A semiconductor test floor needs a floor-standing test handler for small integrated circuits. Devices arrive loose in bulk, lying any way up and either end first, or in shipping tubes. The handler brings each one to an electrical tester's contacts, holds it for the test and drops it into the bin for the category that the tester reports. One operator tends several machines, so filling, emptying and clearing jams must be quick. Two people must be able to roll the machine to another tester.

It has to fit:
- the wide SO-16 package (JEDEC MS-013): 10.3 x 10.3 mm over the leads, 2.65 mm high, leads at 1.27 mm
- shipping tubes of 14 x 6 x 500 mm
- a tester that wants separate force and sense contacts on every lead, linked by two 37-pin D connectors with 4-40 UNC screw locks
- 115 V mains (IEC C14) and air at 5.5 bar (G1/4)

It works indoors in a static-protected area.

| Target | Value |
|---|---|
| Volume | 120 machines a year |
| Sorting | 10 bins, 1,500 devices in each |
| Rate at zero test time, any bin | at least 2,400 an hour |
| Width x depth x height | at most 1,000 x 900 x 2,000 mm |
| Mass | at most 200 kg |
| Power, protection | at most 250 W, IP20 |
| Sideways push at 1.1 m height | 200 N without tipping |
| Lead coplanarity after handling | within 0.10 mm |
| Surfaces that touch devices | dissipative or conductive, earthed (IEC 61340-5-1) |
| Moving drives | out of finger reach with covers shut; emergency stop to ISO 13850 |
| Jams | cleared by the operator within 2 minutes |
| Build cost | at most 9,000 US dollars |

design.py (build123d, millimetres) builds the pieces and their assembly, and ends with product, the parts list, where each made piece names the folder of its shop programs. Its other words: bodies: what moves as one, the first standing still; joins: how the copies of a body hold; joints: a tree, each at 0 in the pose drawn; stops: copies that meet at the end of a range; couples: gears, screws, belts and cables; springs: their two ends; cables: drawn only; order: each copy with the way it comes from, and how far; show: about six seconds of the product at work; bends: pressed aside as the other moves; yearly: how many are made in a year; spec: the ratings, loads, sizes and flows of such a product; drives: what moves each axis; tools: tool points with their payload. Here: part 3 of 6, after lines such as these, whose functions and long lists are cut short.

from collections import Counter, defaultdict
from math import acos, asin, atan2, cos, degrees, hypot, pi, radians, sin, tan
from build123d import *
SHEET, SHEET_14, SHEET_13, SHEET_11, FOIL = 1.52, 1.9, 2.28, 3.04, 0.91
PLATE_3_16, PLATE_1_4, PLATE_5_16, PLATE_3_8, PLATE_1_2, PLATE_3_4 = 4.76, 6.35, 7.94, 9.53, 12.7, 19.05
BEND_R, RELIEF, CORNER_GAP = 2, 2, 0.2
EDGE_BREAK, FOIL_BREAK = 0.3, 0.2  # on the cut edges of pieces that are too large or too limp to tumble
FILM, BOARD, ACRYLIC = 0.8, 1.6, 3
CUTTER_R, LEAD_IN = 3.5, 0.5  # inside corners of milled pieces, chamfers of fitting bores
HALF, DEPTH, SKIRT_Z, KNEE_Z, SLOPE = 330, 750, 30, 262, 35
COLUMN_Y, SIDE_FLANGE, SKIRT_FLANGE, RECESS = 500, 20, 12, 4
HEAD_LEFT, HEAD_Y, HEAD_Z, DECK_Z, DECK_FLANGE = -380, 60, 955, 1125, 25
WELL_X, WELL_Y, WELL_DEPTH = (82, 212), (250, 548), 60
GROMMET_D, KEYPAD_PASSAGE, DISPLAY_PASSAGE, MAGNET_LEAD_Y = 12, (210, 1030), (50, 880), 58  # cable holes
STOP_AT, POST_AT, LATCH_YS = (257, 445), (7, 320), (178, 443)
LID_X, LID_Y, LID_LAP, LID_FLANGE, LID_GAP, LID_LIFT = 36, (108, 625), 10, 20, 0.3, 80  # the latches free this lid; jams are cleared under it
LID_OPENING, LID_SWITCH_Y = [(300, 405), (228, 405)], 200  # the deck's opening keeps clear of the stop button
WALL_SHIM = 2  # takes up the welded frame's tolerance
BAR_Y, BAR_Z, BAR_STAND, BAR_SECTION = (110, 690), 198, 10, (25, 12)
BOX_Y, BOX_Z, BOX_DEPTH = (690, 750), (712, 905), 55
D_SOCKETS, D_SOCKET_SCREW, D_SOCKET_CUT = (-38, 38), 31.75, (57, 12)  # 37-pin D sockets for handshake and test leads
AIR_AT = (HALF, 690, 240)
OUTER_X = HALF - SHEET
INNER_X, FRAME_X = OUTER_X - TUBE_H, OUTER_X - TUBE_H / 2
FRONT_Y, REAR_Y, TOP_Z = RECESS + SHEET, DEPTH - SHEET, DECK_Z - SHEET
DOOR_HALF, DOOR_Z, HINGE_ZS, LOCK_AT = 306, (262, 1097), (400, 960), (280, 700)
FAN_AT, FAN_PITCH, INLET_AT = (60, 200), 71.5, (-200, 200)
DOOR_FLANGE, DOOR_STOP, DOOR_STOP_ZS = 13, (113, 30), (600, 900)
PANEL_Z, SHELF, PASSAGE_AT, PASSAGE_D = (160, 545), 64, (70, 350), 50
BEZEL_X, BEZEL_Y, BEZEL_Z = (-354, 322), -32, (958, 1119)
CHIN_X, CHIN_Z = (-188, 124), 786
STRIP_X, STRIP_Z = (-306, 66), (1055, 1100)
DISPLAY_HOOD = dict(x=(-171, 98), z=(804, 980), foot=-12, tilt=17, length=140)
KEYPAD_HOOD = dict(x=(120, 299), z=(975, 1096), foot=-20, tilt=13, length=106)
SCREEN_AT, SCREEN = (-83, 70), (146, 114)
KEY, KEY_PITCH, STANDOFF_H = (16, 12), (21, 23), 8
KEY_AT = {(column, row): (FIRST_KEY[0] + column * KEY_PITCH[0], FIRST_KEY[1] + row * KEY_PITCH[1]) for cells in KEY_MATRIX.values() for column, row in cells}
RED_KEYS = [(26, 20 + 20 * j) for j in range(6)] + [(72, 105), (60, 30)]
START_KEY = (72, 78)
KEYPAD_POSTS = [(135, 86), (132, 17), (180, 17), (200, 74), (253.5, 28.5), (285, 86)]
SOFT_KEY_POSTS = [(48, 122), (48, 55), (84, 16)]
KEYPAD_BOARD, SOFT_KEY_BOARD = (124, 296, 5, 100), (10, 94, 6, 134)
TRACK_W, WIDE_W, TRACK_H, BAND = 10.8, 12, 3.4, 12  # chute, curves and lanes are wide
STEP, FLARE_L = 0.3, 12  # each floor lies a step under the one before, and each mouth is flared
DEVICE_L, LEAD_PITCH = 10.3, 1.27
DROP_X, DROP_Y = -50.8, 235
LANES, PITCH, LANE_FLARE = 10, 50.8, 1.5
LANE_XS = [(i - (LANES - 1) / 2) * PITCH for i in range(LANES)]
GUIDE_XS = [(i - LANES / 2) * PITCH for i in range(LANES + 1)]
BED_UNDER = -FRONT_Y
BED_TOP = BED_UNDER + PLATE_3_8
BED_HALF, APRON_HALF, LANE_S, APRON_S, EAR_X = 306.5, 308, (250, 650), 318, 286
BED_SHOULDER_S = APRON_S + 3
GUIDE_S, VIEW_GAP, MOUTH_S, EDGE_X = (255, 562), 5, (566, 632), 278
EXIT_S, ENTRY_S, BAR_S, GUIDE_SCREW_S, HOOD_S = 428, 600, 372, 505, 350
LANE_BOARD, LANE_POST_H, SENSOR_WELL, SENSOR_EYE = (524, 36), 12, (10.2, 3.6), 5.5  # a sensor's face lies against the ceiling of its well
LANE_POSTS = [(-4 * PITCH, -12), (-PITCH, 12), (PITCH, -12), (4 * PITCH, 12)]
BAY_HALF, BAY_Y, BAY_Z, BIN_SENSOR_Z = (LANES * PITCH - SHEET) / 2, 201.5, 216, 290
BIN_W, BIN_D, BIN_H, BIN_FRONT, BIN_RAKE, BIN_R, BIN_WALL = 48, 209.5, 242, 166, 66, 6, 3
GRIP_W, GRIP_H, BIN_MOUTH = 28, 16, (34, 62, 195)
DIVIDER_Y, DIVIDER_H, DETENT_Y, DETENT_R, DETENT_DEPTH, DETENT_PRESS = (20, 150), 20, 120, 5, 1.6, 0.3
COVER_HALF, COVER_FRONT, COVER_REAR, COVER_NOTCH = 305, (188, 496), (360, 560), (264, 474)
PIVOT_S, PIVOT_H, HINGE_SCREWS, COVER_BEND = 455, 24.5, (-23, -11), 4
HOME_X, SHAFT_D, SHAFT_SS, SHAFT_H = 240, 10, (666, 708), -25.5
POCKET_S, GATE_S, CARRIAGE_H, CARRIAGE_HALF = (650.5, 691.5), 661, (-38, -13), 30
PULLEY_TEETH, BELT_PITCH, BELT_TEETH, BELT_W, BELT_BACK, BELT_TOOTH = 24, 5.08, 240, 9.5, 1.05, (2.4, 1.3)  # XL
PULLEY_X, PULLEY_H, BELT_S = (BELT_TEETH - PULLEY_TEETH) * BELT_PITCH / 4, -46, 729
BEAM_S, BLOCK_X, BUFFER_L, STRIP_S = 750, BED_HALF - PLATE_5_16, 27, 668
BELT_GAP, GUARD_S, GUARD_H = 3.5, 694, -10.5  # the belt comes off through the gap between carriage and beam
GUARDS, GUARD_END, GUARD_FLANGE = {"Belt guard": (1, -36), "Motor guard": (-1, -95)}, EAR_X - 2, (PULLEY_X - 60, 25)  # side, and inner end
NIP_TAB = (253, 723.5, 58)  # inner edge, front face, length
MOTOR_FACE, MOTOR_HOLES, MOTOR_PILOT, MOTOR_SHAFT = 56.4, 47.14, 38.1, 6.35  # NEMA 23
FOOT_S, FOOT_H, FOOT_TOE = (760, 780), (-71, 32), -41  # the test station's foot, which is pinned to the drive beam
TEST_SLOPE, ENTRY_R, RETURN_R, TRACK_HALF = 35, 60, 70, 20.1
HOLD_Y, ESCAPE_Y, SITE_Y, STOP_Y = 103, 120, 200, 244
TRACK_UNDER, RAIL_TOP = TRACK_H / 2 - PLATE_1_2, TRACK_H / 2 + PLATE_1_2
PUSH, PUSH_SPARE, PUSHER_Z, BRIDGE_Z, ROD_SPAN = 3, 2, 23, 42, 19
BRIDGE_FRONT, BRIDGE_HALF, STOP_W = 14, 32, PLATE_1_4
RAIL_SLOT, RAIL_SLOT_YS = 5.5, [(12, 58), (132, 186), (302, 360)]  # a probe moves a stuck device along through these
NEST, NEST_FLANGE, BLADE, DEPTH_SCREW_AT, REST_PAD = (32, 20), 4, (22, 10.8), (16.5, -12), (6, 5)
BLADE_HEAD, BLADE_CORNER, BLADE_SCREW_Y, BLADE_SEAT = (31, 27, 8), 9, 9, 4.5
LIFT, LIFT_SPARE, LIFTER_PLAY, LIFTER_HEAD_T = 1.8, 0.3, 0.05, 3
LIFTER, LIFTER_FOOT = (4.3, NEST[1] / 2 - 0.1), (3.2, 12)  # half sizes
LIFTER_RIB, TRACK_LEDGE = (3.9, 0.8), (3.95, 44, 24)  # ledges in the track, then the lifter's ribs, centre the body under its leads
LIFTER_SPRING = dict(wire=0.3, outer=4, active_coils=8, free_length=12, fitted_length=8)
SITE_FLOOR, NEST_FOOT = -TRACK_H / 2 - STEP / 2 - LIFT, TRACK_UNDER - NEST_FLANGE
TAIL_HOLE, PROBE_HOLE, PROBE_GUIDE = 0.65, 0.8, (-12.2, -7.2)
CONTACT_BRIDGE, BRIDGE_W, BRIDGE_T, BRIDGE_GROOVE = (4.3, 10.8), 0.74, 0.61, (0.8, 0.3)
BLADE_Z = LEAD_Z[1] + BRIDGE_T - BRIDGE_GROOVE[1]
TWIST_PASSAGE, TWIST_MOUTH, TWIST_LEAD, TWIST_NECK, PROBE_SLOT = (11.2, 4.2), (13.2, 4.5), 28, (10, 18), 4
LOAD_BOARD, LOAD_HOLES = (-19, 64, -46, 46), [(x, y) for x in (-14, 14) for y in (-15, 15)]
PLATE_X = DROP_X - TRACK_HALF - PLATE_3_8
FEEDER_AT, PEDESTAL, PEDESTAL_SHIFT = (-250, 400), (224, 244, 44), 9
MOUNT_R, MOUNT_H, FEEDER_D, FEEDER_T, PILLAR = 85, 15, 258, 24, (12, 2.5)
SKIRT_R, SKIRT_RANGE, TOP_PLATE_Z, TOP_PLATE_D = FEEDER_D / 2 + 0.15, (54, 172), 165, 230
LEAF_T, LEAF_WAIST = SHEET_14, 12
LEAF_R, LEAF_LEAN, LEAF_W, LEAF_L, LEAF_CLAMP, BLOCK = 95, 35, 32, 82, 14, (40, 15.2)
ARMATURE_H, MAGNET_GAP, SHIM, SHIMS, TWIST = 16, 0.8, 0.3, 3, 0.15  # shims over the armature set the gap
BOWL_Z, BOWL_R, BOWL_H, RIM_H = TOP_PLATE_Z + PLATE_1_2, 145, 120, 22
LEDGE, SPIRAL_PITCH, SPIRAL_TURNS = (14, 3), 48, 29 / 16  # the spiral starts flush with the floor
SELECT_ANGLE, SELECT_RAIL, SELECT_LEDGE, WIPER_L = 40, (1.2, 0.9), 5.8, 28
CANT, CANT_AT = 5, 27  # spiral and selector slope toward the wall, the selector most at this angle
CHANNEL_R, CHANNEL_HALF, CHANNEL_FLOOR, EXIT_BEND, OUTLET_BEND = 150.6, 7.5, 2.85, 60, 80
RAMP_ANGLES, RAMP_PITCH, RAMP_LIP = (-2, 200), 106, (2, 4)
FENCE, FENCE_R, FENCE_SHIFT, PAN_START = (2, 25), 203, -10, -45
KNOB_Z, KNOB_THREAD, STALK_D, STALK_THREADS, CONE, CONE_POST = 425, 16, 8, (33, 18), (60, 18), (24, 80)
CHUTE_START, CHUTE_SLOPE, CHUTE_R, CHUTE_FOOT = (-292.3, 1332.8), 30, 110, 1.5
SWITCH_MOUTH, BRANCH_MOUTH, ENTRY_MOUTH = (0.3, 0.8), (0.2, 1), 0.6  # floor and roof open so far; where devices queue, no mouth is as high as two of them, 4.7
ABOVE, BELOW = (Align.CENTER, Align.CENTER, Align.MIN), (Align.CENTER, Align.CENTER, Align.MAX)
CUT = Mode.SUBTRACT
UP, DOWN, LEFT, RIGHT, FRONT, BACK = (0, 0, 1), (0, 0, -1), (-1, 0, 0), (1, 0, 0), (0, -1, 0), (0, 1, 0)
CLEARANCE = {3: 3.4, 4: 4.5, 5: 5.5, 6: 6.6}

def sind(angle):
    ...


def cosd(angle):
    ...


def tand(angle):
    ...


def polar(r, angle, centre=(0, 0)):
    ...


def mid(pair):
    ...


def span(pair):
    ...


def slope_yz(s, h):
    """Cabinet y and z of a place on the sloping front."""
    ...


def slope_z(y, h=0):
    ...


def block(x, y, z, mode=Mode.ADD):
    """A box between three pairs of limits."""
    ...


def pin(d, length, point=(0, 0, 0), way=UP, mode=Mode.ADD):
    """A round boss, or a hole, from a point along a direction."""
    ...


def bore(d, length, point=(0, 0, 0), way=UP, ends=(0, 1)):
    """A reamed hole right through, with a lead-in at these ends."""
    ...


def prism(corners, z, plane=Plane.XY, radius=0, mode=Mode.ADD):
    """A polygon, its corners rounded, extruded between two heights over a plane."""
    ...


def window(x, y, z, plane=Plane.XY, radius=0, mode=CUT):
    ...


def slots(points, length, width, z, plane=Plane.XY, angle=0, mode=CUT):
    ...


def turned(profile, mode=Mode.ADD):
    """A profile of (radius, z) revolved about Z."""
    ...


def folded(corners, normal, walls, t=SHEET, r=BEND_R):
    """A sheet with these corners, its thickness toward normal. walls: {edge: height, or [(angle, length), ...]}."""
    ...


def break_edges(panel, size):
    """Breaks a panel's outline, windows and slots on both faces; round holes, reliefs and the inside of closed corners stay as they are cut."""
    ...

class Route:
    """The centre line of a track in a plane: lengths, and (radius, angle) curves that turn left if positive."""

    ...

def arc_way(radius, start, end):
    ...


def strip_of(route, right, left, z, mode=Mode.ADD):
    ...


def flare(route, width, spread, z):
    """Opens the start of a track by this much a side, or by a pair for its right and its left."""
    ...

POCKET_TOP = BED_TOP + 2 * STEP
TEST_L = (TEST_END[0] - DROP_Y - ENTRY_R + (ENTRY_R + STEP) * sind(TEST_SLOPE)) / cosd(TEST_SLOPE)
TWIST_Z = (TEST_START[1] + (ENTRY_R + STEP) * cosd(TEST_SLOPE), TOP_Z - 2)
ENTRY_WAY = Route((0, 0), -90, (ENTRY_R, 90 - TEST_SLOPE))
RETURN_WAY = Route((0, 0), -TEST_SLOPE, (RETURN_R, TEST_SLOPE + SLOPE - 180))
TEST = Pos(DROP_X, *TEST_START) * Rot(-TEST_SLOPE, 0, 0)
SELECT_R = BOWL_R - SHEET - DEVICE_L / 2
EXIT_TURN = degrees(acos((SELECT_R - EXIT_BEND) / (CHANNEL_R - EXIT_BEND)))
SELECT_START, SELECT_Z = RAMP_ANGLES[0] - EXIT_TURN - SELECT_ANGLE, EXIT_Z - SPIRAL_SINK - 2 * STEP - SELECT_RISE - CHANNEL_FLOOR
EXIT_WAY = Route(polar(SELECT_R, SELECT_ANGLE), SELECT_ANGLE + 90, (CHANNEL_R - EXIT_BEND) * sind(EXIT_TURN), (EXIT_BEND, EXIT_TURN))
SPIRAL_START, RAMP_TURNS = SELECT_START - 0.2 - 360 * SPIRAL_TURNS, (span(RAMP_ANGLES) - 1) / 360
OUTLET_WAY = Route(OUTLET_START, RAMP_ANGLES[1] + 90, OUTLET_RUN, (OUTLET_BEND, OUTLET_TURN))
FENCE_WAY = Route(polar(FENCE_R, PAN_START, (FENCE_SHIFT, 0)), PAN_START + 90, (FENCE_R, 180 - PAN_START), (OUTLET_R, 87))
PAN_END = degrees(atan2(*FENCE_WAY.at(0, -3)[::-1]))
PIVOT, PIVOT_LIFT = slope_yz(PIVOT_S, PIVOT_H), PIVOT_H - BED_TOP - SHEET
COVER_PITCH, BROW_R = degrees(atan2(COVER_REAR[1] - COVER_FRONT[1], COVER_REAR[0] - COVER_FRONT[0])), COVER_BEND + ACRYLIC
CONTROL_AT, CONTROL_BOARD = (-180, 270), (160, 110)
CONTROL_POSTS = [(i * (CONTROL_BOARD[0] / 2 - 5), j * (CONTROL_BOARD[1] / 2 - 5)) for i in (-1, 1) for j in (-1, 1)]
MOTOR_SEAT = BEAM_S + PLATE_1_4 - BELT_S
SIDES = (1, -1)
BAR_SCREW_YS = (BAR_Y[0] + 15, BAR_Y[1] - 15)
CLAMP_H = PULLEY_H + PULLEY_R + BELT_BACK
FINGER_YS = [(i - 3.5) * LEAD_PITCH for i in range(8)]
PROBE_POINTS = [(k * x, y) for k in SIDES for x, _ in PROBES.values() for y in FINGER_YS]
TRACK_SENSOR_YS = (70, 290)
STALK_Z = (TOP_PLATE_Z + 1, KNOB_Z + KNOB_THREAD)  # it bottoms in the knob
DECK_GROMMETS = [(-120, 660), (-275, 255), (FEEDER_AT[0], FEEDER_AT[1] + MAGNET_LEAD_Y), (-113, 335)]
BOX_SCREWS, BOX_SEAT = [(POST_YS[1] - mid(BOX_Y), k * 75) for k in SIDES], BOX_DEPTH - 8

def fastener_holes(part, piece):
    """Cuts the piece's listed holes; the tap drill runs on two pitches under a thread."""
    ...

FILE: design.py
def make_deck(edge_break=EDGE_BREAK):
    top, rear = (TOP_Z, DECK_Z), DEPTH + WALL_SHIM  # the rear flange leaves room for the frame
    (wide, step), (narrow, _), near, far = *LID_OPENING, LID_Y[0] + LID_LAP, LID_Y[1] - LID_LAP
    with BuildPart() as deck:
        folded([(HEAD_LEFT, HEAD_Y, DECK_Z), (HALF, HEAD_Y, DECK_Z), (HALF, rear, DECK_Z), (HEAD_LEFT, rear, DECK_Z)], DOWN, {k: DECK_FLANGE for k in range(4)})
        prism([(LID_X, near), (wide, near), (wide, step), (narrow, step), (narrow, far), (LID_X, far)], top, radius=1, mode=CUT)
        window(*[(c - size / 2 - 2, c + size / 2 + 2) for c, size in zip((DROP_X, DROP_Y), TWIST_NECK)], top, radius=2)
        for d, points in ((22.3, [STOP_AT]), (CLEARANCE[6], [POST_AT]), (GROMMET_D, DECK_GROMMETS)):
            with Locations(*[(*p, DECK_Z) for p in points]):
                Hole(d / 2, SHEET)
        fastener_holes(deck, "Deck")
        break_edges(deck, edge_break)
    return deck.part


def make_head_lid(edge_break=EDGE_BREAK):
    """It lies on the deck; its left flange drops into the opening, and its right one carries the keepers."""
    left, right, inset, top = LID_X + LID_GAP, HALF + LID_GAP + SHEET, LID_LAP + 1, (DECK_Z, DECK_Z + SHEET)
    front, rear = [[(left, y + k * inset), (left + 8, y + k * inset), (left + 8, y), (right, y)] for y, k in zip(LID_Y, SIDES)]
    with BuildPart() as lid:
        folded([(x, y, top[1]) for x, y in front + rear[::-1]], DOWN, {3: DECK_FLANGE + SHEET, 7: LID_FLANGE})
        window(WELL_X, WELL_Y, top, radius=3)
        window((STOP_AT[0] - 20, STOP_AT[0] + 20), (STOP_AT[1] - 23, STOP_AT[1] + 23), top, radius=2)
        fastener_holes(lid, "Head lid")
        break_edges(lid, edge_break)
    return lid.part


def make_deck_well():
    a, b = span(WELL_X) / 2 + 2 * SHEET, span(WELL_Y) / 2 + 2 * SHEET
    with BuildPart() as well:
        folded([(-a, -b, 0), (a, -b, 0), (a, b, 0), (-a, b, 0)], UP, {k: WELL_DEPTH for k in range(4)})
    return well.part


def make_bezel(edge_break=EDGE_BREAK):
    (left, right), (under, top), deep = BEZEL_X, BEZEL_Z, HEAD_Y - BEZEL_Y
    outline = [(left, top), (right, top), (right, under), (CHIN_X[1], under), (CHIN_X[1], CHIN_Z), (CHIN_X[0], CHIN_Z), (CHIN_X[0], under), (left, under)]
    with BuildPart() as bezel:
        folded([(x, BEZEL_Y, z) for x, z in outline], BACK, {k: deep for k in (0, 1, 2, 4, 6, 7)})
        for hood in (DISPLAY_HOOD, KEYPAD_HOOD):
            window(hood["x"], hood["z"], (-BEZEL_Y - SHEET, -BEZEL_Y), Plane.XZ, radius=2)
        break_edges(bezel, edge_break)
    return bezel.part


def make_bezel_cheek():
    with BuildPart() as cheek:
        block((0, HEAD_Y - BEZEL_Y - SHEET), (0, BEZEL_Z[0] - CHIN_Z - SHEET - BEND_R), (0, SHEET))
    return cheek.part


def make_bezel_bracket():
    deep = HEAD_Y - BEZEL_Y - SHEET
    with BuildPart() as bracket:
        folded([(0, 0, -20), (0, 0, 20), (0, deep, 20), (0, deep, -20)], RIGHT, {0: 15, 2: 19}, SHEET_13, 2.5)
        fastener_holes(bracket, "Bezel bracket")
    return bracket.part


def hood_corners(hood):
    """The recess in section, from the window's lower edge: sill, panel, bevel."""
    foot = (hood["foot"] - BEZEL_Y - SHEET, 0)
    return [(0, 0), foot, polar(hood["length"], 90 - hood["tilt"], foot), (0, span(hood["z"]))]


def hood_sheet(hood):
    sill, foot, crown, brow = hood_corners(hood)
    turn = degrees(atan2(brow[1] - crown[1], brow[0] - crown[0])) - 90 + hood["tilt"]
    (left, right), length = hood["x"], hood["length"]
    folded([(left, 0, 0), (right, 0, 0), (right, length, 0), (left, length, 0)], DOWN,
           {0: [(hood["tilt"] - 90, foot[0] - sill[0])], 2: [(-turn, hypot(brow[0] - crown[0], brow[1] - crown[1]))]})


def key_holes(points, z):
    with BuildSketch(Plane.XY.offset(z[0]), mode=Mode.PRIVATE) as holes:
        with Locations(*points):
            RectangleRounded(KEY[0] + 1, KEY[1] + 1, 2)
    extrude(holes.sketch, span(z), mode=CUT)


def display_openings(z):
    key_holes(RED_KEYS + [START_KEY], z)
    window(*[(c - size / 2, c + size / 2) for c, size in zip(SCREEN_AT, SCREEN)], z, radius=3)


def make_display_hood():
    with BuildPart() as hood:
        hood_sheet(DISPLAY_HOOD)
        display_openings((-SHEET, 0))
        fastener_holes(hood, "Display hood")
    return hood.part


def make_keypad_hood():
    with BuildPart() as hood:
        hood_sheet(KEYPAD_HOOD)
        key_holes(KEY_AT.values(), (-SHEET, 0))
        fastener_holes(hood, "Keypad hood")
    return hood.part


def hood_side(hood):
    sill, foot, crown, brow = hood_corners(hood)
    with BuildPart() as side:
        prism([(sill[0], -2), (foot[0] + 2, -2), (crown[0] + 2, crown[1] + 1.5), (brow[0], brow[1] + 3)], (0, SHEET))
    return side.part


def make_display_hood_side():
    return hood_side(DISPLAY_HOOD)


def make_keypad_hood_side():
    return hood_side(KEYPAD_HOOD)


def overlay(hood):
    window((hood["x"][0] + 1, hood["x"][1] - 1), (3, hood["length"] - 3), (0, FILM), radius=2, mode=Mode.ADD)


def make_display_overlay():
    with BuildPart() as film:
        overlay(DISPLAY_HOOD)
        display_openings((0, FILM))
    return film.part


def make_keypad_overlay():
    with BuildPart() as film:
        overlay(KEYPAD_HOOD)
        key_holes(KEY_AT.values(), (0, FILM))
    return film.part


def make_name_strip():
    with BuildPart() as film:
        with BuildSketch():
            RectangleRounded(span(STRIP_X), span(STRIP_Z), 1.5)
        extrude(amount=FILM)
    return film.part


def make_stop_guard():
    with BuildPart() as guard:
        folded([(-18, -21, 0), (18, -21, 0), (18, 21, 0), (-18, 21, 0)], UP, {0: 24, 2: 24})
        pin(22.3, SHEET, mode=CUT)
    return guard.part


def make_earth_post():
    with BuildPart() as post:
        turned([(0, -10), (2.4, -10), (3, -9.4), (3, 0), (19, 0), (19, 2), (18, 3), (8, 3), (8, 35), (7, 36), (0, 36)])
        pin(4, 20, (0, 0, 36), DOWN, CUT)  # 4 mm banana plug of the wrist strap
    return post.part


def make_side_bar():
    with BuildPart() as bar:
        with BuildSketch(Plane.YZ):
            RectangleRounded(*BAR_SECTION, 2)
        extrude(amount=span(BAR_Y))
        fastener_holes(bar, "Side bar")
    return bar.part


def make_bar_spacer():
    with BuildPart() as spacer:
        Cylinder(9, BAR_STAND, align=ABOVE)
        chamfer(spacer.edges().filter_by(GeomType.CIRCLE), 0.5)
        pin(CLEARANCE[6], BAR_STAND, mode=CUT)
    return spacer.part


def make_backing_plate():
    with BuildPart() as plate:
        window((-25, 31), (-25, 70), (0, SHEET_11), radius=6, mode=Mode.ADD)
        pin(12.5, SHEET_11, (AIR_AT[1] - BAR_SCREW_YS[1], AIR_AT[2] - BAR_Z, 0), mode=CUT)
        fastener_holes(plate, "Backing plate")
    return plate.part


def make_interface_box():
    a, b, wall = span(BOX_Y) / 2, span(BOX_Z) / 2, 3
    with BuildPart() as box:
        window((-a, a), (-b, b), (0, BOX_DEPTH), radius=5, mode=Mode.ADD)
        fillet(box.edges().group_by(Axis.Z)[-1], 4.5)
        window((wall - a, a - wall), (wall - b, b - wall), (0, BOX_DEPTH - wall), radius=2)
        for point in BOX_SCREWS:
            pin(19, BOX_DEPTH - wall, (*point, 0))
            pin(13, BOX_DEPTH - BOX_SEAT, (*point, BOX_SEAT), mode=CUT)
        for y in [centre + k * D_SOCKET_SCREW for centre in D_SOCKETS for k in SIDES]:  # ribs that keep the nuts from turning
            for z in (BOX_DEPTH / 2 - 4.9, BOX_DEPTH / 2 + 2.9):
                block((a - wall - 2.5, a - wall), (y - 3, y + 3), (z, z + 2))
        with Locations(*[(a - wall / 2, y, BOX_DEPTH / 2) for y in D_SOCKETS]):
            Box(wall, *D_SOCKET_CUT, mode=CUT)
        fastener_holes(box, "Interface box")
    return box.part


def make_rear_panel(edge_break=EDGE_BREAK):
    half, foot, top = INNER_X - 1, SKIRT_Z + RECESS, DOOR_Z[0] - 3
    outer, face = REAR_Y + SHEET_14, Plane.XZ.offset(-REAR_Y - SHEET_14)
    with BuildPart() as panel:
        folded([(-half, outer, foot), (half, outer, foot), (half, outer, top), (-half, outer, top)], FRONT, {0: 15, 2: 15}, SHEET_14)
        for i in range(-3, 4):
            slots([(FAN_AT[0] + 10 * i, FAN_AT[1])], 2 * (38**2 - (10 * i) ** 2) ** 0.5, 6, (0, SHEET_14), face, 90)
        window((INLET_AT[0] - 24, INLET_AT[0] + 24), (INLET_AT[1] - 14.5, INLET_AT[1] + 14.5), (0, SHEET_14), face, 2)
        fastener_holes(panel, "Rear panel")
        break_edges(panel, edge_break)
    return panel.part


def make_rear_door(edge_break=EDGE_BREAK):
    face = Plane.XZ.offset(-DEPTH)
    with BuildPart() as door:
        folded([(-DOOR_HALF, DEPTH, DOOR_Z[0]), (DOOR_HALF, DEPTH, DOOR_Z[0]), (DOOR_HALF, DEPTH, DOOR_Z[1] - 18), (-DOOR_HALF, DEPTH, DOOR_Z[1] - 18)],
               FRONT, {k: DOOR_FLANGE for k in range(4)}, SHEET_14)
        slots([(x, 1000) for x in range(-180, 181, 20)], 80, 6, (0, SHEET_14), face, 90)
        pin(16.3, SHEET_14, (LOCK_AT[0], DEPTH, LOCK_AT[1]), FRONT, CUT)
        fastener_holes(door, "Rear door")
        break_edges(door, edge_break)
    return door.part


def make_lock_cam():
    with BuildPart() as cam:
        with BuildSketch():
            SlotCenterPoint((-16, 0), (0, 0), 18)
            with BuildSketch(mode=CUT):
                Rectangle(6.2, 6.2)
        extrude(amount=SHEET_11)
    return cam.part


def make_electrics_panel():
    half, high = OUTER_X - 1, span(PANEL_Z)
    with BuildPart() as panel:
        folded([(x, v, -SHEET_14) for x, v in ((-half, 0), (half, 0), (half, high), (-half, high))], UP, {2: SHELF}, SHEET_14)  # the flat cable rolls on the shelf
        pin(PASSAGE_D, SHEET_14, (-PASSAGE_AT[0], PASSAGE_AT[1] - PANEL_Z[0], 0), DOWN, CUT)  # cables to the front
        fastener_holes(panel, "Electrics panel")
    return panel.part


# ---------------------------------------------------------------- boards


def bare_board(x, y, holes):
    window(x, y, (0, BOARD), radius=2, mode=Mode.ADD)
    with Locations(*[(*p, BOARD) for p in holes]):
        Hole(3.2 / 2)


def make_control_board():
    with BuildPart() as board:
        bare_board(*[(-size / 2, size / 2) for size in CONTROL_BOARD], CONTROL_POSTS)
    return board.part


def make_lane_board():  # one board for entry, exit and bins; only the exit board has light pipes over its lamps
    with BuildPart() as board:
        bare_board(*[(-size / 2, size / 2) for size in LANE_BOARD], LANE_POSTS)
    return board.part


def make_keypad_board():
    with BuildPart() as board:
        bare_board(KEYPAD_BOARD[:2], KEYPAD_BOARD[2:], KEYPAD_POSTS)
    return board.part


def make_soft_key_board():
    with BuildPart() as board:
        bare_board(SOFT_KEY_BOARD[:2], SOFT_KEY_BOARD[2:], SOFT_KEY_POSTS)
    return board.part


def make_load_board():
    with BuildPart() as board:
        bare_board(LOAD_BOARD[:2], LOAD_BOARD[2:], LOAD_HOLES)
        with Locations(*[(*p, BOARD) for p in PROBE_POINTS]):
            Hole(TAIL_HOLE / 2)
    return board.part


# ---------------------------------------------------------------- lanes, bins and amber cover


def make_lane_bed(edge_break=EDGE_BREAK):
    half = [(BAY_HALF - 1, LANE_S[0]), (BAY_HALF - 1, BED_SHOULDER_S), (BED_HALF, BED_SHOULDER_S), (BED_HALF, BEAM_S), (EAR_X, BEAM_S), (EAR_X, LANE_S[1])]
    with BuildPart() as bed:
        prism(half + [(-x, s) for x, s in half[::-1]], (BED_UNDER, BED_TOP), radius=5.5)
        break_edges(bed, edge_break)
        with Locations(*[(x, mid(LANE_S), BED_TOP) for x in LANE_XS]):
            Box(WIDE_W, span(LANE_S), TRACK_H, align=BELOW, mode=CUT)
        for x in LANE_XS:
            flare(Route((x, LANE_S[1]), -90, FLARE_L), WIDE_W, LANE_FLARE, (BED_TOP - TRACK_H, BED_TOP))
        with Locations(*[(x, s, BED_TOP) for x in LANE_XS for s in (EXIT_S, ENTRY_S)]):
            Hole(SENSOR_EYE / 2)  # the sensors look up through these
        with Locations(*[(x, s, BED_UNDER) for x in LANE_XS for s in (EXIT_S, ENTRY_S)]):
            Cylinder(SENSOR_WELL[0] / 2, SENSOR_WELL[1], align=ABOVE, mode=CUT)
        with Locations(*[(x, EXIT_S, BED_TOP) for x in GUIDE_XS[1:]]):
            Hole(4.97 / 2)  # reamed for the light pipes
        fastener_holes(bed, "Lane bed")
    return bed.part

def make_guide_plate(edge_break=EDGE_BREAK):
    half = (PITCH - VIEW_GAP) / 2
    with BuildPart() as plate:
        window((-half, half), GUIDE_S, (0, SHEET), radius=2, mode=Mode.ADD)
        pin(5.5, SHEET, (0, EXIT_S, 0), mode=CUT)
        fastener_holes(plate, "Guide plate")
        break_edges(plate, edge_break)
    return plate.part


def make_lane_mouth():
    length = span(MOUTH_S)
    with BuildPart() as mouth:
        prism([(-14, 0), (-4, 0), (-4, length - 10), (4, length - 10), (4, 0), (14, 0), (14, length), (-14, length)], (0, PLATE_3_16), radius=2.5)
        fastener_holes(mouth, "Lane mouth")
    return mouth.part


def make_edge_strip(edge_break=EDGE_BREAK):
    half = (APRON_HALF - EDGE_X) / 2
    with BuildPart() as strip:
        window((-half, half), (BED_SHOULDER_S, GUIDE_S[1]), (0, SHEET), radius=2, mode=Mode.ADD)
        fastener_holes(strip, "Edge strip")
        break_edges(strip, edge_break)
    return strip.part


def make_hold_down_bar(edge_break=EDGE_BREAK):
    with BuildPart() as bar:
        window((2 - EDGE_X, EDGE_X - 2), (-12, 13), (0, PLATE_1_2), radius=3, mode=Mode.ADD)
        for x in LANE_XS:  # a notch over each lane
            prism([(x - 12, -12), (x + 12, -12), (x + 3, 0), (x - 3, 0)], (0, PLATE_1_2), mode=CUT)
        fastener_holes(bar, "Hold-down bar")
        break_edges(bar, edge_break)
    return bar.part


def make_exit_hood(edge_break=EDGE_BREAK):
    half, normal = COVER_NOTCH[0] - 2, (0, -sind(SLOPE), cosd(SLOPE))
    low, high = slope_yz(HOOD_S, BED_TOP + SHEET), slope_yz(BAR_S + 13, BED_TOP + SHEET)
    with BuildPart() as hood:
        folded([(-half, *low), (half, *low), (half, *high), (-half, *high)], normal, {0: [(SLOPE, low[0] - BAY_Y - 3), (-90, 10)]})
        fastener_holes(hood, "Exit hood")
        break_edges(hood, edge_break)
    return hood.part


def bin_body(wall):
    """The bin and its grip, drawn in by the wall for the room inside."""
    rake = degrees(atan2(BIN_H - BIN_FRONT, BIN_RAKE))
    length = hypot(BIN_H - BIN_FRONT, BIN_RAKE)
    with BuildPart(mode=Mode.PRIVATE) as body:
        with BuildSketch(Plane.YZ):
            Polygon((0, 0), (BIN_D, 0), (BIN_D, BIN_H), (BIN_RAKE, BIN_H), (0, BIN_FRONT), align=None)
            if wall:
                offset(amount=-wall, kind=Kind.INTERSECTION)
        extrude(amount=BIN_W / 2 - wall, both=True)
        fillet(body.edges(), BIN_R - wall)
        raked = Plane(Pos(0, 0, BIN_FRONT) * Rot(rake, 0, 0) * Pos(0, length / 2, -wall))
        with BuildSketch(raked):
            RectangleRounded(GRIP_W - 2 * wall, length - 12 - 2 * wall, BIN_R + 1 - wall)
        extrude(amount=GRIP_H)
        crown, root = ([face for face in body.faces().filter_by(raked) if abs(raked.to_local_coords(face.center()).Z - h) < 0.01][0] for h in (GRIP_H, 0))
        root = root.inner_wires()[0].edges()
        fillet(crown.edges(), BIN_R - wall)
        fillet(root, 2 + wall)
        pin(2 * (DETENT_R + wall), BIN_W, (-BIN_W / 2, DETENT_Y - BAY_Y + BIN_D, DETENT_DEPTH - DETENT_R), RIGHT, CUT)
    return body.part


def make_bin_blank():
    with BuildPart() as shell:
        add(bin_body(0))
        add(bin_body(BIN_WALL), mode=CUT)
    return shell.part


def make_bin():
    width, high, centre = BIN_MOUTH
    with BuildPart() as shell:
        add(make_bin_blank())
        window((-width / 2, width / 2), (centre - high / 2, centre + high / 2), (-BIN_D, BIN_WALL - BIN_D), Plane.XZ, 5)
    return shell.part


def make_amber_cover():
    foot = slope_z(COVER_FRONT[0] + ACRYLIC, BED_TOP + SHEET + 1)
    with BuildPart() as cover:
        folded([(-COVER_HALF, *COVER_FRONT), (COVER_HALF, *COVER_FRONT), (COVER_HALF, *COVER_REAR), (-COVER_HALF, *COVER_REAR)],
               (0, sind(COVER_PITCH), -cosd(COVER_PITCH)), {0: [(90 - COVER_PITCH, COVER_FRONT[1] - foot)]}, ACRYLIC, COVER_BEND)
        window((-COVER_NOTCH[0], COVER_NOTCH[0]), (foot - 10, COVER_NOTCH[1]), (-COVER_FRONT[0] - ACRYLIC, -COVER_FRONT[0]), Plane.XZ, 5)
    return cover.part


def make_cover_cheek():
    toe = (COVER_FRONT[0] - PIVOT[0], slope_z(COVER_FRONT[0], BED_TOP + SHEET) - PIVOT[1])
    front, rear = ((y - PIVOT[0], z - PIVOT[1]) for y, z in (COVER_FRONT, COVER_REAR))
    with BuildPart() as cheek:
        with BuildSketch():
            Polygon(toe, polar(PIVOT_LIFT, SLOPE - 90), (0, 0), rear, front, align=None)
            Circle(PIVOT_LIFT - 4)
            Circle(6.3 / 2, mode=CUT)
        extrude(amount=ACRYLIC)
    return cheek.part


def make_hinge_block():
    """It leans uphill, so that the cover's rear edge swings under the pivot."""
    with BuildPart() as hinge:
        prism([(s, PIVOT_LIFT + h) for s, h in ((-28, -PIVOT_LIFT), (-6, -PIVOT_LIFT), (-6, -9), (4, -9), (9, -4), (9, 4), (4, 9), (-14, 9), (-28, -3))], (0, PLATE_1_2))
        fastener_holes(hinge, "Hinge block")
    return hinge.part


# ---------------------------------------------------------------- shuttle


def make_end_block():
    front, step, low = LANE_S[1] + 4, BEAM_S - 26, PULLEY_H - 41
    with BuildPart() as end:
        prism([(front, BED_UNDER), (front, PULLEY_H), (step, PULLEY_H), (step, low), (BEAM_S, low), (BEAM_S, BED_UNDER)], (0, PLATE_5_16))
        fillet(end.edges().filter_by(Axis.Z).sort_by_distance((step, PULLEY_H, 0))[0], 6)
        for s in SHAFT_SS:
            bore(SHAFT_D - 0.03, PLATE_5_16, (s, SHAFT_H, 0))
        fastener_holes(end, "End block")
    return end.part


def make_carriage():
    spine, wing, tail = 15, (SHAFT_SS[0] - 13, SHAFT_SS[0] + 13), SHAFT_SS[1] + 13
    half = [(spine, POCKET_S[0]), (spine, wing[0]), (CARRIAGE_HALF, wing[0]), (CARRIAGE_HALF, wing[1]), (spine, wing[1]), (spine, tail), (8, tail), (8, BEAM_S - BELT_GAP)]
    with BuildPart() as carriage:
        with BuildSketch(Plane.XY.offset(CARRIAGE_H[0])) as plan:
            Polygon(*half[2:], *[(-x, s) for x, s in half[:1:-1]], (-CARRIAGE_HALF + 6, POCKET_S[0]), (CARRIAGE_HALF - 6, POCKET_S[0]), align=None)
            fillet([v for v in plan.vertices() if (round(abs(v.X)), round(v.Y)) in ((spine, wing[1]), (8, tail))], 5)
        extrude(amount=span(CARRIAGE_H))
        block((-spine, spine), POCKET_S, (CARRIAGE_H[1], POCKET_TOP))
        block((-TRACK_W / 2, TRACK_W / 2), POCKET_S, (POCKET_TOP - TRACK_H, POCKET_TOP), CUT)
        flare(Route((0, POCKET_S[1]), -90, FLARE_L), TRACK_W, 1.4, (POCKET_TOP - TRACK_H, POCKET_TOP))
        block((-spine, spine), (tail, BEAM_S), (CLAMP_H, CARRIAGE_H[1]), CUT)  # seat of the belt clamp
        block((-spine, spine), (BELT_S - 0.25, BELT_S + BELT_W + 0.25), (CLAMP_H - BELT_BACK, CLAMP_H), CUT)
        slots([(k * BELT_PITCH / 2, BELT_S + BELT_W / 2) for k in (-3, -1, 1, 3)], BELT_W + 0.5 + BELT_TOOTH[0], BELT_TOOTH[0],
              (CLAMP_H - BELT_BACK - BELT_TOOTH[1], CLAMP_H), angle=90)  # for the belt's teeth
        for s, half in zip(SHAFT_SS, (CARRIAGE_HALF, spine)):
            bore(19.02, 2 * half, (-half, s, SHAFT_H), RIGHT)  # LM10UU, bonded
        fastener_holes(carriage, "Carriage")
    return carriage.part


def make_pocket_lid():
    with BuildPart() as lid:
        window((-15, 15), (POCKET_S[0] + 0.5, POCKET_S[1] - 0.5), (0, PLATE_1_2), radius=3, mode=Mode.ADD)
        fastener_holes(lid, "Pocket lid")
    return lid.part


def make_belt_clamp():
    with BuildPart() as clamp:
        window((-8, 8), (-12.5, 12.5), (0, SHEET_11), radius=2, mode=Mode.ADD)
        fastener_holes(clamp, "Belt clamp")
    return clamp.part


def make_position_strip():
    with BuildPart() as strip:
        folded([(-BED_HALF, -9, FOIL), (BED_HALF, -9, FOIL), (BED_HALF, 9, FOIL), (-BED_HALF, 9, FOIL)], DOWN, {0: 9}, FOIL, 1)
        slots([(x, 3) for x in (*LANE_XS, DROP_X)], 7, 1.2, (0, FOIL), angle=90)
        slots([(HOME_X, 3)], 7, 4, (0, FOIL), angle=90)
        fastener_holes(strip, "Position strip")
    return strip.part


def make_drive_beam():
    neck = PULLEY_X - 35
    upper = [(BED_HALF, 40), (BLOCK_X - 1, 40), (BLOCK_X - 9, 32), (neck, 32), (neck - 8, 26)]
    half = [(x, PULLEY_H - h) for x, h in upper[::-1]] + [(x, PULLEY_H + h) for x, h in upper]
    with BuildPart() as beam:
        prism(half + [(-x, h) for x, h in half[::-1]], (0, PLATE_1_4), radius=3)
        pin(MOTOR_PILOT + 0.2, PLATE_1_4, (-PULLEY_X, PULLEY_H, 0), mode=CUT)
        slots([(PULLEY_X, PULLEY_H)], 12, CLEARANCE[6], (0, PLATE_1_4))  # the idler slides to tension the belt
        fastener_holes(beam, "Drive beam")
    return beam.part


def guard(piece, edge_break=0):
    (k, inner), (flange_x, flange_h), (tab_x, tab_s, tab_l) = GUARDS[piece], GUARD_FLANGE, NIP_TAB
    rear = BEAM_S + PLATE_1_4 + SHEET
    outer = [(tab_x, GUARD_S), (tab_x, tab_s), (GUARD_END, tab_s), (GUARD_END, BEAM_S - 1), (flange_x, BEAM_S - 1), (flange_x, rear)]
    with BuildPart() as plate:
        folded([(inner, GUARD_S, 0), *[(k * x, s, 0) for x, s in outer], (inner, rear, 0)], DOWN, {2: tab_l, 6: flange_h})
        fastener_holes(plate, piece)
        break_edges(plate, edge_break)
    return plate.part


def make_belt_guard(edge_break=EDGE_BREAK):
    return guard("Belt guard", edge_break)


def make_motor_guard():
    return guard("Motor guard")


def make_idler_axle():
    seat, clip, shoulder = MOTOR_SEAT - PLATE_1_4, BELT_W / 2 - 5, BELT_W / 2 + 5
    with BuildPart() as axle:
        turned([(0, clip - 2.5), (2.2, clip - 2.5), (2.495, clip - 2.2), (2.495, clip - 0.8), (2, clip - 0.8), (2, clip), (2.495, clip), (2.495, shoulder),
                (4, shoulder), (4, shoulder + 2), (8, shoulder + 2), (8, seat), (3, seat), (3, seat + 15.4), (2.4, seat + 16), (0, seat + 16)])
    return axle.part


# ---------------------------------------------------------------- test station


def test_yz(y, z):
    return tuple((TEST * Pos(0, y, z)).position)[1:]


def make_mechanism_plate():
    front, top, edge = DROP_Y - 18, TWIST_Z[1], POCKET_S[1] + 4
    heel = slope_yz(FOOT_S[1], -8)
    outline = [(front, top), (front, TWIST_Z[0] - 15), test_yz(-10, -14), test_yz(TEST_L - 35, -14), slope_yz(edge, RETURN_R), slope_yz(edge, -8), heel, (heel[0], top)]
    with BuildPart() as plate:
        prism(outline, (0, PLATE_3_8), radius=5)
        prism([(400, 1065), (580, 1065), (580, 940), (530, 940)], (0, PLATE_3_8), radius=12, mode=CUT)  # hand hole
        fastener_holes(plate, "Mechanism plate")
    return plate.part


def make_plate_foot():
    """It reaches between the two guards to the drive beam."""
    (front, rear), (low, high), beam = FOOT_S, FOOT_H, BEAM_S + PLATE_1_4
    with BuildPart() as foot:
        prism([(beam, low), (rear, low), (rear, high), (front, high), (front, FOOT_TOE + 3), (beam, FOOT_TOE)], (0, PLATE_3_8))
        fastener_holes(foot, "Plate foot")
    return foot.part


def make_plate_stay():
    length = PLATE_X + INNER_X - SHEET
    with BuildPart() as stay:
        turned([(0, -12), (2, -12), (2.5, -11.5), (2.5, 0), (7, 0), (7, length), (0, length)])
        fastener_holes(stay, "Plate stay")
    return stay.part


def make_twist_track():
    """Turns the chute's floor into the test track's, so that the device stays on its back; the twist begins under a straight lead-in."""
    high, top = span(TWIST_Z), DECK_Z + CHUTE_FOOT - 1 - TWIST_Z[0]
    with BuildPart() as twist:
        block((-TRACK_HALF, 9), (-14, 14), (0, high))
        window(*[(-size / 2, size / 2) for size in TWIST_NECK], (high, top), radius=2, mode=Mode.ADD)
        with BuildSketch(mode=Mode.PRIVATE) as passage:
            Rectangle(*TWIST_PASSAGE)
            Rectangle(PROBE_SLOT, 20, align=(Align.CENTER, Align.MIN))  # a probe frees a device through this slot
        add(Solid.extrude_linear_with_rotation(passage.face(), (0, 0, 0), (0, 0, top - TWIST_LEAD), -90), mode=CUT)
        with BuildSketch(Plane.XY.offset(top), mode=Mode.PRIVATE) as mouth:
            Rectangle(*TWIST_MOUTH, rotation=90)
        with BuildSketch(Plane.XY.offset(top - TWIST_LEAD), mode=Mode.PRIVATE) as throat:
            Rectangle(*TWIST_PASSAGE, rotation=90)
        loft([mouth.sketch, throat.sketch], mode=CUT)
        fastener_holes(twist, "Twist track")
    return twist.part


def curve(way, piece, spread=0):
    slot = (-WIDE_W / 2, WIDE_W / 2)
    with BuildPart() as track:
        strip_of(way, -BAND, BAND, (-TRACK_HALF, slot[1]))
        strip_of(way, -TRACK_H / 2, TRACK_H / 2, slot, CUT)
        if spread:
            flare(way, TRACK_H, spread, slot)
        fastener_holes(track, piece)
    return track.part


def curve_cover(way, piece):
    with BuildPart() as cover:
        strip_of(way, -BAND, BAND, (0, SHEET))
        fastener_holes(cover, piece)
    return cover.part


def make_entry_curve():
    return curve(ENTRY_WAY, "Entry curve", ENTRY_MOUTH)


def make_entry_cover():
    return curve_cover(ENTRY_WAY, "Entry cover")


def make_return_curve():
    return curve(RETURN_WAY, "Return curve")


def make_return_cover():
    return curve_cover(RETURN_WAY, "Return cover")


def make_test_track():
    length, high = (0.2, TEST_L - 0.2), (TRACK_UNDER, TRACK_H / 2)
    with BuildPart() as track:
        block((-TRACK_HALF, TRACK_HALF), length, high)
        block((-TRACK_W / 2, TRACK_W / 2), length, (-TRACK_H / 2, TRACK_H / 2), CUT)
        block((-TRACK_W / 2, TRACK_W / 2), (SITE_Y, length[1]), (-TRACK_H / 2 - STEP, TRACK_H / 2), CUT)
        for y, drop in ((length[0], 0), (SITE_Y + NEST[1] / 2, STEP)):
            flare(Route((0, y), 90, FLARE_L), TRACK_W, 1.4, (-TRACK_H / 2 - drop, TRACK_H / 2))
        for k in SIDES:
            inner, start, full = TRACK_LEDGE
            ledge = [(TRACK_W / 2, SITE_Y - start), (TRACK_W / 2, SITE_Y), (inner, SITE_Y), (inner, SITE_Y - full)]
            prism([(k * x, y) for x, y in ledge], (-TRACK_H / 2, LIFTER_RIB[1] - TRACK_H / 2))
        window((-NEST[0] / 2, NEST[0] / 2), (SITE_Y - NEST[1] / 2, SITE_Y + NEST[1] / 2), high, radius=CUTTER_R)
        fastener_holes(track, "Test track")
    return track.part


def make_retaining_rail():
    high, finger = (0, PLATE_1_2), STOP_W / 2 + 0.25
    with BuildPart() as rail:
        block((-TRACK_HALF + 0.5, TRACK_HALF), (0.2, TEST_L - 0.2), high)
        with BuildSketch(mode=Mode.PRIVATE) as openings:  # for the blade and the stop finger
            with Locations((0, SITE_Y)):
                Rectangle(BLADE[0] + 2, BLADE[1] + 4)
            with Locations((0, mid((SITE_Y, STOP_Y + 10)))):
                Rectangle(2 * finger, STOP_Y + 10 - SITE_Y)
            fillet([v for v in openings.vertices() if abs(v.X) > finger + 0.1 or v.Y > STOP_Y], 2.5)
        extrude(openings.sketch, PLATE_1_2, mode=CUT)
        for ends in RAIL_SLOT_YS:
            slots([(0, mid(ends))], span(ends), RAIL_SLOT, high, angle=90)
        with Locations(*[(0, y, PLATE_1_2) for y in TRACK_SENSOR_YS]):
            Hole(5 / 2)  # the sensors look in
        fastener_holes(rail, "Retaining rail")
    return rail.part


def make_stop_finger():
    reach = STOP_Y - SITE_Y - DEVICE_L / 2
    with BuildPart() as finger:
        prism([(0, -1.3), (4, -1.3), (6, 2), (reach + 6, 2), (reach + 6, 10.8), (0, 10.8)], (0, STOP_W))
        fillet(finger.edges().filter_by(Axis.Z).sort_by_distance((6, 2, 0))[0], 3)
        pin(2.97, 8.8, (reach, 2, STOP_W / 2), BACK, CUT)
    return finger.part


def make_stop_stand():
    with BuildPart() as plate:
        window((-19, 19), (-12, 12), (0, PLATE_1_4), radius=3, mode=Mode.ADD)
        fastener_holes(plate, "Stop stand")
    return plate.part


def make_contact_block():
    """Two cheeks on a flange guide the probes, and the lifter's stem between them."""
    a, b, guide, reach = NEST[0] / 2 - 0.05, NEST[1] / 2 - 0.05, LIFTER_FOOT[0] + LIFTER_PLAY, LIFTER_FOOT[1] + 0.5
    with BuildPart() as nest:
        window((-19, 19), (-20, 20), (NEST_FOOT, TRACK_UNDER), radius=3, mode=Mode.ADD)
        window((-a, a), (-b, b), (TRACK_UNDER, PROBE_GUIDE[1]), radius=CUTTER_R, mode=Mode.ADD)
        window((-12, 12), (-7.2, 7.2), (NEST_FOOT, PROBE_GUIDE[0]), radius=2.5)  # room for the solder
        window((-guide, guide), (-reach, reach), (NEST_FOOT, PROBE_GUIDE[1]), radius=2.4)
        with Locations(*[(*p, PROBE_GUIDE[1]) for p in PROBE_POINTS]):
            Hole(PROBE_HOLE / 2)
        fastener_holes(nest, "Contact block")
    return nest.part


def make_lifter():
    (a, b), (stem, toe), (rib, high) = LIFTER, LIFTER_FOOT, LIFTER_RIB
    foot, head = (NEST_FOOT + LIFT_SPARE, TRACK_UNDER - LIFT), (SITE_FLOOR - LIFTER_HEAD_T, SITE_FLOOR)  # the foot stops under the test track
    with BuildPart() as lifter:
        window((-stem, stem), (-toe, toe), foot, radius=2, mode=Mode.ADD)
        block((-stem, stem), (-b, b), (foot[1], head[0]))
        window((-a, a), (-b, b), head, radius=1, mode=Mode.ADD)
        for k in SIDES:
            prism([(k * x, y) for x, y in ((a, -6), (a, 6), (rib, 6), (rib, -2))], (SITE_FLOOR, SITE_FLOOR + high))  # its nose runs out in the flank
        pin(LIFTER_SPRING["outer"] + 0.3, LIFTER_SPRING["fitted_length"], (0, 0, NEST_FOOT), mode=CUT)
    return lifter.part


def make_lifter_spring():
    with BuildPart() as spring:
        pin(LIFTER_SPRING["outer"], LIFTER_SPRING["fitted_length"])
        pin(LIFTER_SPRING["outer"] - 2 * LIFTER_SPRING["wire"], LIFTER_SPRING["fitted_length"], mode=CUT)
    return spring.part


def make_contact_bridge():
    with BuildPart() as bridge:
        block(CONTACT_BRIDGE, (-BRIDGE_W / 2, BRIDGE_W / 2), (0, BRIDGE_T))
    return bridge.part


def make_pusher_bridge():
    with BuildPart() as bridge:
        block((-TRACK_HALF, BRIDGE_FRONT), (-BRIDGE_HALF, BRIDGE_HALF), (0, PLATE_3_4))
        for k in SIDES:
            bore(12.02, PLATE_3_4, (0, k * ROD_SPAN, 0), ends=[1])  # LM6LUU, bonded
        pin(7, PLATE_3_4, mode=CUT)
        fastener_holes(bridge, "Pusher bridge")
    return bridge.part


def make_pusher_plate():
    with BuildPart() as plate:
        window((-17, DEPTH_SCREW_AT[0] + 5), (-26, 26), (0, PLATE_3_8), radius=5, mode=Mode.ADD)
        for k in SIDES:
            bore(5.97, PLATE_3_8, (0, k * ROD_SPAN, 0), ends=[1])
        fastener_holes(plate, "Pusher plate")
    return plate.part


def make_pusher_blade():
    """Two prongs straddle the device's body and the stop finger; each contact bridge lies in a groove."""
    (a, b), (wide, long, head), tip = (size / 2 for size in BLADE), BLADE_HEAD, BLADE_Z - PUSHER_Z
    with BuildPart() as blade:
        with BuildSketch() as plan:
            Rectangle(wide, long)
            chamfer(plan.vertices(), BLADE_CORNER)  # clear of the rest pad
        extrude(amount=-head)
        for k in SIDES:
            block((k * CONTACT_BRIDGE[0], k * a), (-b, b), (tip, -head))
        with Locations(*[(0, y, tip) for y in FINGER_YS]):
            Box(2 * a, *BRIDGE_GROOVE, align=ABOVE, mode=CUT)
        fastener_holes(blade, "Pusher blade")
    return blade.part


# ---------------------------------------------------------------- bowl feeder


def make_pedestal():
    a, b, high = PEDESTAL[0] / 2, PEDESTAL[1] / 2, PEDESTAL[2]
    with BuildPart() as pedestal:
        folded([(-a, -b, high), (a, -b, high), (a, b, high), (-a, b, high)], DOWN, {k: high for k in range(4)}, SHEET_13, 2.5)
        pin(14, high, (-PEDESTAL_SHIFT, MAGNET_LEAD_Y, 0), mode=CUT)
        fastener_holes(pedestal, "Pedestal")
    return pedestal.part


def make_pedestal_plate():
    with BuildPart() as plate:
        with BuildSketch():
            RectangleRounded(PEDESTAL[0] + 20, PEDESTAL[1] + 20, 4)
            with Locations((-PEDESTAL_SHIFT, MAGNET_LEAD_Y)):
                Circle(7, mode=CUT)
        extrude(amount=PLATE_1_4)
        fastener_holes(plate, "Pedestal plate")
    return plate.part


def make_pedestal_pillar():
    d, wall = PILLAR
    with BuildPart() as pillar:
        pin(d, PEDESTAL[2] - SHEET_13, way=RIGHT)
        pin(d - 2 * wall, PEDESTAL[2] - SHEET_13, way=RIGHT, mode=CUT)
    return pillar.part


def make_feeder_base():
    with BuildPart() as base:
        Cylinder(FEEDER_D / 2, FEEDER_T, align=ABOVE)
        chamfer(base.edges().filter_by(GeomType.CIRCLE), 1)
        pin(12, FEEDER_T, (0, MAGNET_LEAD_Y, 0), mode=CUT)
        fastener_holes(base, "Feeder base")
    return base.part


def make_top_plate():
    with BuildPart() as plate:
        Cylinder(TOP_PLATE_D / 2, PLATE_1_2, align=ABOVE)
        fastener_holes(plate, "Top plate")
    return plate.part


def make_spring_block():
    length, high = BLOCK
    with BuildPart() as wedge:
        prism([(0, 0), (-high * tand(LEAF_LEAN), high), (-length, high), (-length, 0)], (-LEAF_W / 2, LEAF_W / 2), Plane.YZ)
        fastener_holes(wedge, "Spring block")
    return wedge.part


def make_leaf_spring():
    """Its waist lets it bend edgewise as the bowl turns."""
    free = LEAF_L / 2 - LEAF_CLAMP
    with BuildPart() as leaf:
        with BuildSketch():
            RectangleRounded(LEAF_W, LEAF_L, 2)
            with BuildLine():
                ThreePointArc((LEAF_W / 2, -free), (LEAF_WAIST / 2, 0), (LEAF_W / 2, free))
                Line((LEAF_W / 2, free), (LEAF_W / 2, -free))
            waist = make_face(mode=CUT)
            mirror(waist, Plane.YZ, mode=CUT)
        extrude(amount=LEAF_T)
        fastener_holes(leaf, "Leaf spring")
    return leaf.part


def make_armature_shim():
    with BuildPart() as shim:
        window((-33, 33), (-20, 20), (0, SHIM), radius=2, mode=Mode.ADD)
        fastener_holes(shim, "Armature shim")
    return shim.part


def make_spring_clamp():
    with BuildPart() as clamp:
        window((-LEAF_W / 2, LEAF_W / 2), (-LEAF_CLAMP / 2, LEAF_CLAMP / 2), (0, PLATE_3_16), radius=2, mode=Mode.ADD)
        fastener_holes(clamp, "Spring clamp")
    return clamp.part


SEAM = 0.2  # degrees left open where a rolled band closes, on +X


def rolled(radius, t, high, edge_break):
    with BuildSketch(Plane.XZ.rotated((0, 0, SEAM / 2)), mode=Mode.PRIVATE) as section:
        with Locations((radius + t / 2, high / 2)):
            Rectangle(t, high)
    band = revolve(section.sketch, Axis.Z, 360 - SEAM)
    chamfer(band.edges().filter_by(lambda edge: edge.length > 2 * t), edge_break)


def make_drive_cover():
    with BuildPart() as cover:
        rolled(SKIRT_R, FOIL, span(SKIRT_RANGE), FOIL_BREAK)
        fastener_holes(cover, "Drive cover")
    return cover.part


# Where the selector passes: angles from the seam, and heights
EXIT_RISE = (SELECT_R - (BOWL_R - 2 * SHEET) * cosd(SELECT_ANGLE + EXIT_TURN - CANT_AT)) * sind(CANT)
BOWL_WINDOW = ((RAMP_ANGLES[0] - EXIT_TURN - 1 + 270, RAMP_ANGLES[0] + 0.5 + 270), (SELECT_Z - BOWL_Z - 0.5, SELECT_Z - BOWL_Z + EXIT_RISE + PLATE_1_4 + 0.5))


def make_bowl_wall():
    angles, heights = BOWL_WINDOW
    with BuildPart() as wall:
        rolled(BOWL_R - SHEET, SHEET, BOWL_H, EDGE_BREAK)
        strip_of(arc_way(BOWL_R, *angles), -SHEET, 2 * SHEET, heights, CUT)
    return wall.part


def make_bowl_floor():
    with BuildPart() as floor:
        Cylinder(BOWL_R - SHEET - 0.1, SHEET_11, align=ABOVE)
        pin(STALK_D + 0.4, SHEET_11, mode=CUT)
        strip_of(arc_way(SPIRAL_R, SPIRAL_START - 0.2, SPIRAL_START + 33), -LEDGE[0], LEDGE[0] / 2 + 0.3, (0, SHEET_11), CUT)  # the spiral rises out of this notch
        fastener_holes(floor, "Bowl floor")
    return floor.part


RIM_R, RIM_ANGLE = BOWL_R + FENCE[0] / 2, 359


def make_bowl_rim():
    with BuildPart() as rim:
        with BuildSketch(Plane.XZ):
            with Locations((RIM_R, 0)):
                Rectangle(FENCE[0], RIM_H)
        revolve(axis=Axis.Z, revolution_arc=RIM_ANGLE)
    return rim.part


SPIRAL_R, RAMP_R, LIP_R = BOWL_R - SHEET - LEDGE[0] / 2 - 0.18, BOWL_R + LEDGE[0] / 2 + 0.1, BOWL_R + 11.6 + RAMP_LIP[0] / 2


def wound(section, radius, pitch, turns, cant=0):
    """Flat bar wound upward from +X; left-handed if the pitch is negative."""
    with BuildPart() as coil:
        path = Helix(abs(pitch), abs(pitch) * turns, radius, lefthand=pitch < 0, mode=Mode.PRIVATE)
        start = path @ 0
        with BuildSketch(Plane(start, x_dir=(start.X, start.Y, 0), z_dir=path % 0)):
            Rectangle(*section, rotation=cant)
        sweep(path=path, is_frenet=True)
    return coil.part


def make_spiral_track():
    return wound(LEDGE, SPIRAL_R, SPIRAL_PITCH, SPIRAL_TURNS, CANT)


def make_outer_ramp():
    return wound(LEDGE, RAMP_R, -RAMP_PITCH, RAMP_TURNS)


def make_ramp_lip():
    return wound(RAMP_LIP, LIP_R, -RAMP_PITCH, RAMP_TURNS)


def make_selector():
    wall, groove, rail = -DEVICE_L / 2, (CHANNEL_FLOOR, PLATE_1_4), (CHANNEL_FLOOR, CHANNEL_FLOOR + SELECT_RAIL[1])
    rail_way = arc_way(SELECT_R, 12, SELECT_ANGLE - 4)
    with BuildPart() as selector:
        strip_of(arc_way(SELECT_R, 0, SELECT_ANGLE), wall + 0.15, CHANNEL_HALF, (0, CHANNEL_FLOOR))
        strip_of(EXIT_WAY, -CHANNEL_HALF, CHANNEL_HALF, (0, PLATE_1_4))
        strip_of(EXIT_WAY, -TRACK_W / 2 - 0.1, TRACK_W / 2 + 0.1, groove, CUT)
        flare(EXIT_WAY, TRACK_W, 1, groove)
        strip_of(rail_way, wall + 0.15, wall + SELECT_RAIL[0], rail)
        prism([rail_way.at(0, wall), rail_way.at(FLARE_L, wall + 1.5), rail_way.at(FLARE_L, 0), rail_way.at(0, 0)], rail, mode=CUT)  # the rail's nose
        with BuildSketch(mode=Mode.PRIVATE) as scallop:
            add(arc_way(SELECT_R, 20, SELECT_ANGLE - 6).band(wall + SELECT_LEDGE, 2 * CHANNEL_HALF))
            fillet(scallop.vertices(), 4)
        extrude(scallop.sketch, CHANNEL_FLOOR, dir=UP, mode=CUT)
    return selector.part


def make_exit_wiper():  # takes off a device that rides on another
    with BuildPart() as bar:
        with BuildSketch(Plane.YZ):
            Rectangle(*FENCE)
        extrude(amount=WIPER_L)
    return bar.part


def make_outlet_guide():
    way, groove = OUTLET_WAY, (CHANNEL_FLOOR, PLATE_1_4)
    with BuildPart() as outlet:
        strip_of(way, -CHANNEL_HALF, CHANNEL_HALF, (0, PLATE_1_4))
        strip_of(way, -TRACK_W / 2, TRACK_W / 2, groove, CUT)
        flare(way, TRACK_W, 1.2, groove)
        prism([way.at(0, 0), way.at(28, 0), way.at(28, TRACK_W / 2 - 0.5), way.at(16, CHANNEL_HALF + 1), way.at(0, CHANNEL_HALF + 1)], groove, mode=CUT)  # the bowl's wall guides here
        pin(2 * BOWL_R + 0.2, PLATE_1_4, mode=CUT)
    return outlet.part

def make_outer_pan(edge_break=EDGE_BREAK):
    way, edge = FENCE_WAY, -FENCE[0] / 2 - 2
    first, mouth = way.lengths[0], way.at(way.length, edge)
    lip, inside = OUTLET_WAY.at(OUTLET_WAY.length)[0], BOWL_R + 0.1
    heel = (lip, -((inside**2 - lip**2) ** 0.5))
    with BuildPart() as pan:
        with BuildSketch():
            with BuildLine():
                ThreePointArc(*[way.at(first * f, edge) for f in (0, 0.5, 1)])
                ThreePointArc(*[way.at(first + way.lengths[1] * f, edge) for f in (0, 0.5, 1)])
                Polyline(mouth, (lip, mouth[1]), heel)
                ThreePointArc(heel, polar(inside, 90), polar(inside, PAN_END))
                Line(polar(inside, PAN_END), way.at(0, edge))
            make_face()
        extrude(amount=SHEET, dir=UP)
        if edge_break:
            chamfer(pan.edges().filter_by(GeomType.CIRCLE).filter_by(lambda arc: abs(arc.radius - inside) > 0.05), edge_break)  # the inner edge is welded
    return pan.part


def make_fence():
    with BuildPart() as fence:
        strip_of(FENCE_WAY, -FENCE[0] / 2, FENCE[0] / 2, (0, FENCE[1]))
    return fence.part


def make_pan_end():
    with BuildPart() as end:
        prism([(0.1, -25), (54, -4), (54, FENCE[1] + 2), (22, 47), (0.1, 47)], (0, SHEET))
    return end.part


def make_sensor_boss():
    with BuildPart() as boss:
        window((0, 20), (-10, 10), (0, PLATE_1_2), radius=3, mode=Mode.ADD)
        fastener_holes(boss, "Sensor boss")
    return boss.part


def make_clamp_cone():
    (d, high), (post, top) = CONE, CONE_POST
    with BuildPart() as cone:
        turned([(0, 0), (d / 2, 0), (d / 2, 4), (post / 2, high), (post / 2, top - 1), (post / 2 - 1, top), (0, top)])
        fastener_holes(cone, "Clamp cone")
        pin(STALK_D + 0.1, top - high, (0, 0, high), mode=CUT)  # the post steadies the stalk
    return cone.part


def make_stalk():
    with BuildPart() as stalk:
        Cylinder(STALK_D / 2, span(STALK_Z), align=ABOVE)
    return stalk.part


def make_knob():
    with BuildPart() as knob:
        with BuildSketch(Plane.XZ) as section:
            Polygon((0, 0), (8, 0), (11, 7), (31, 17), (31, 24), (20, 35), (17, 56), (0, 56), align=None)
            fillet([v for v in section.vertices() if abs(v.X) > 10], 3)
        revolve(axis=Axis.Z)
        fastener_holes(knob, "Knob")
    return knob.part
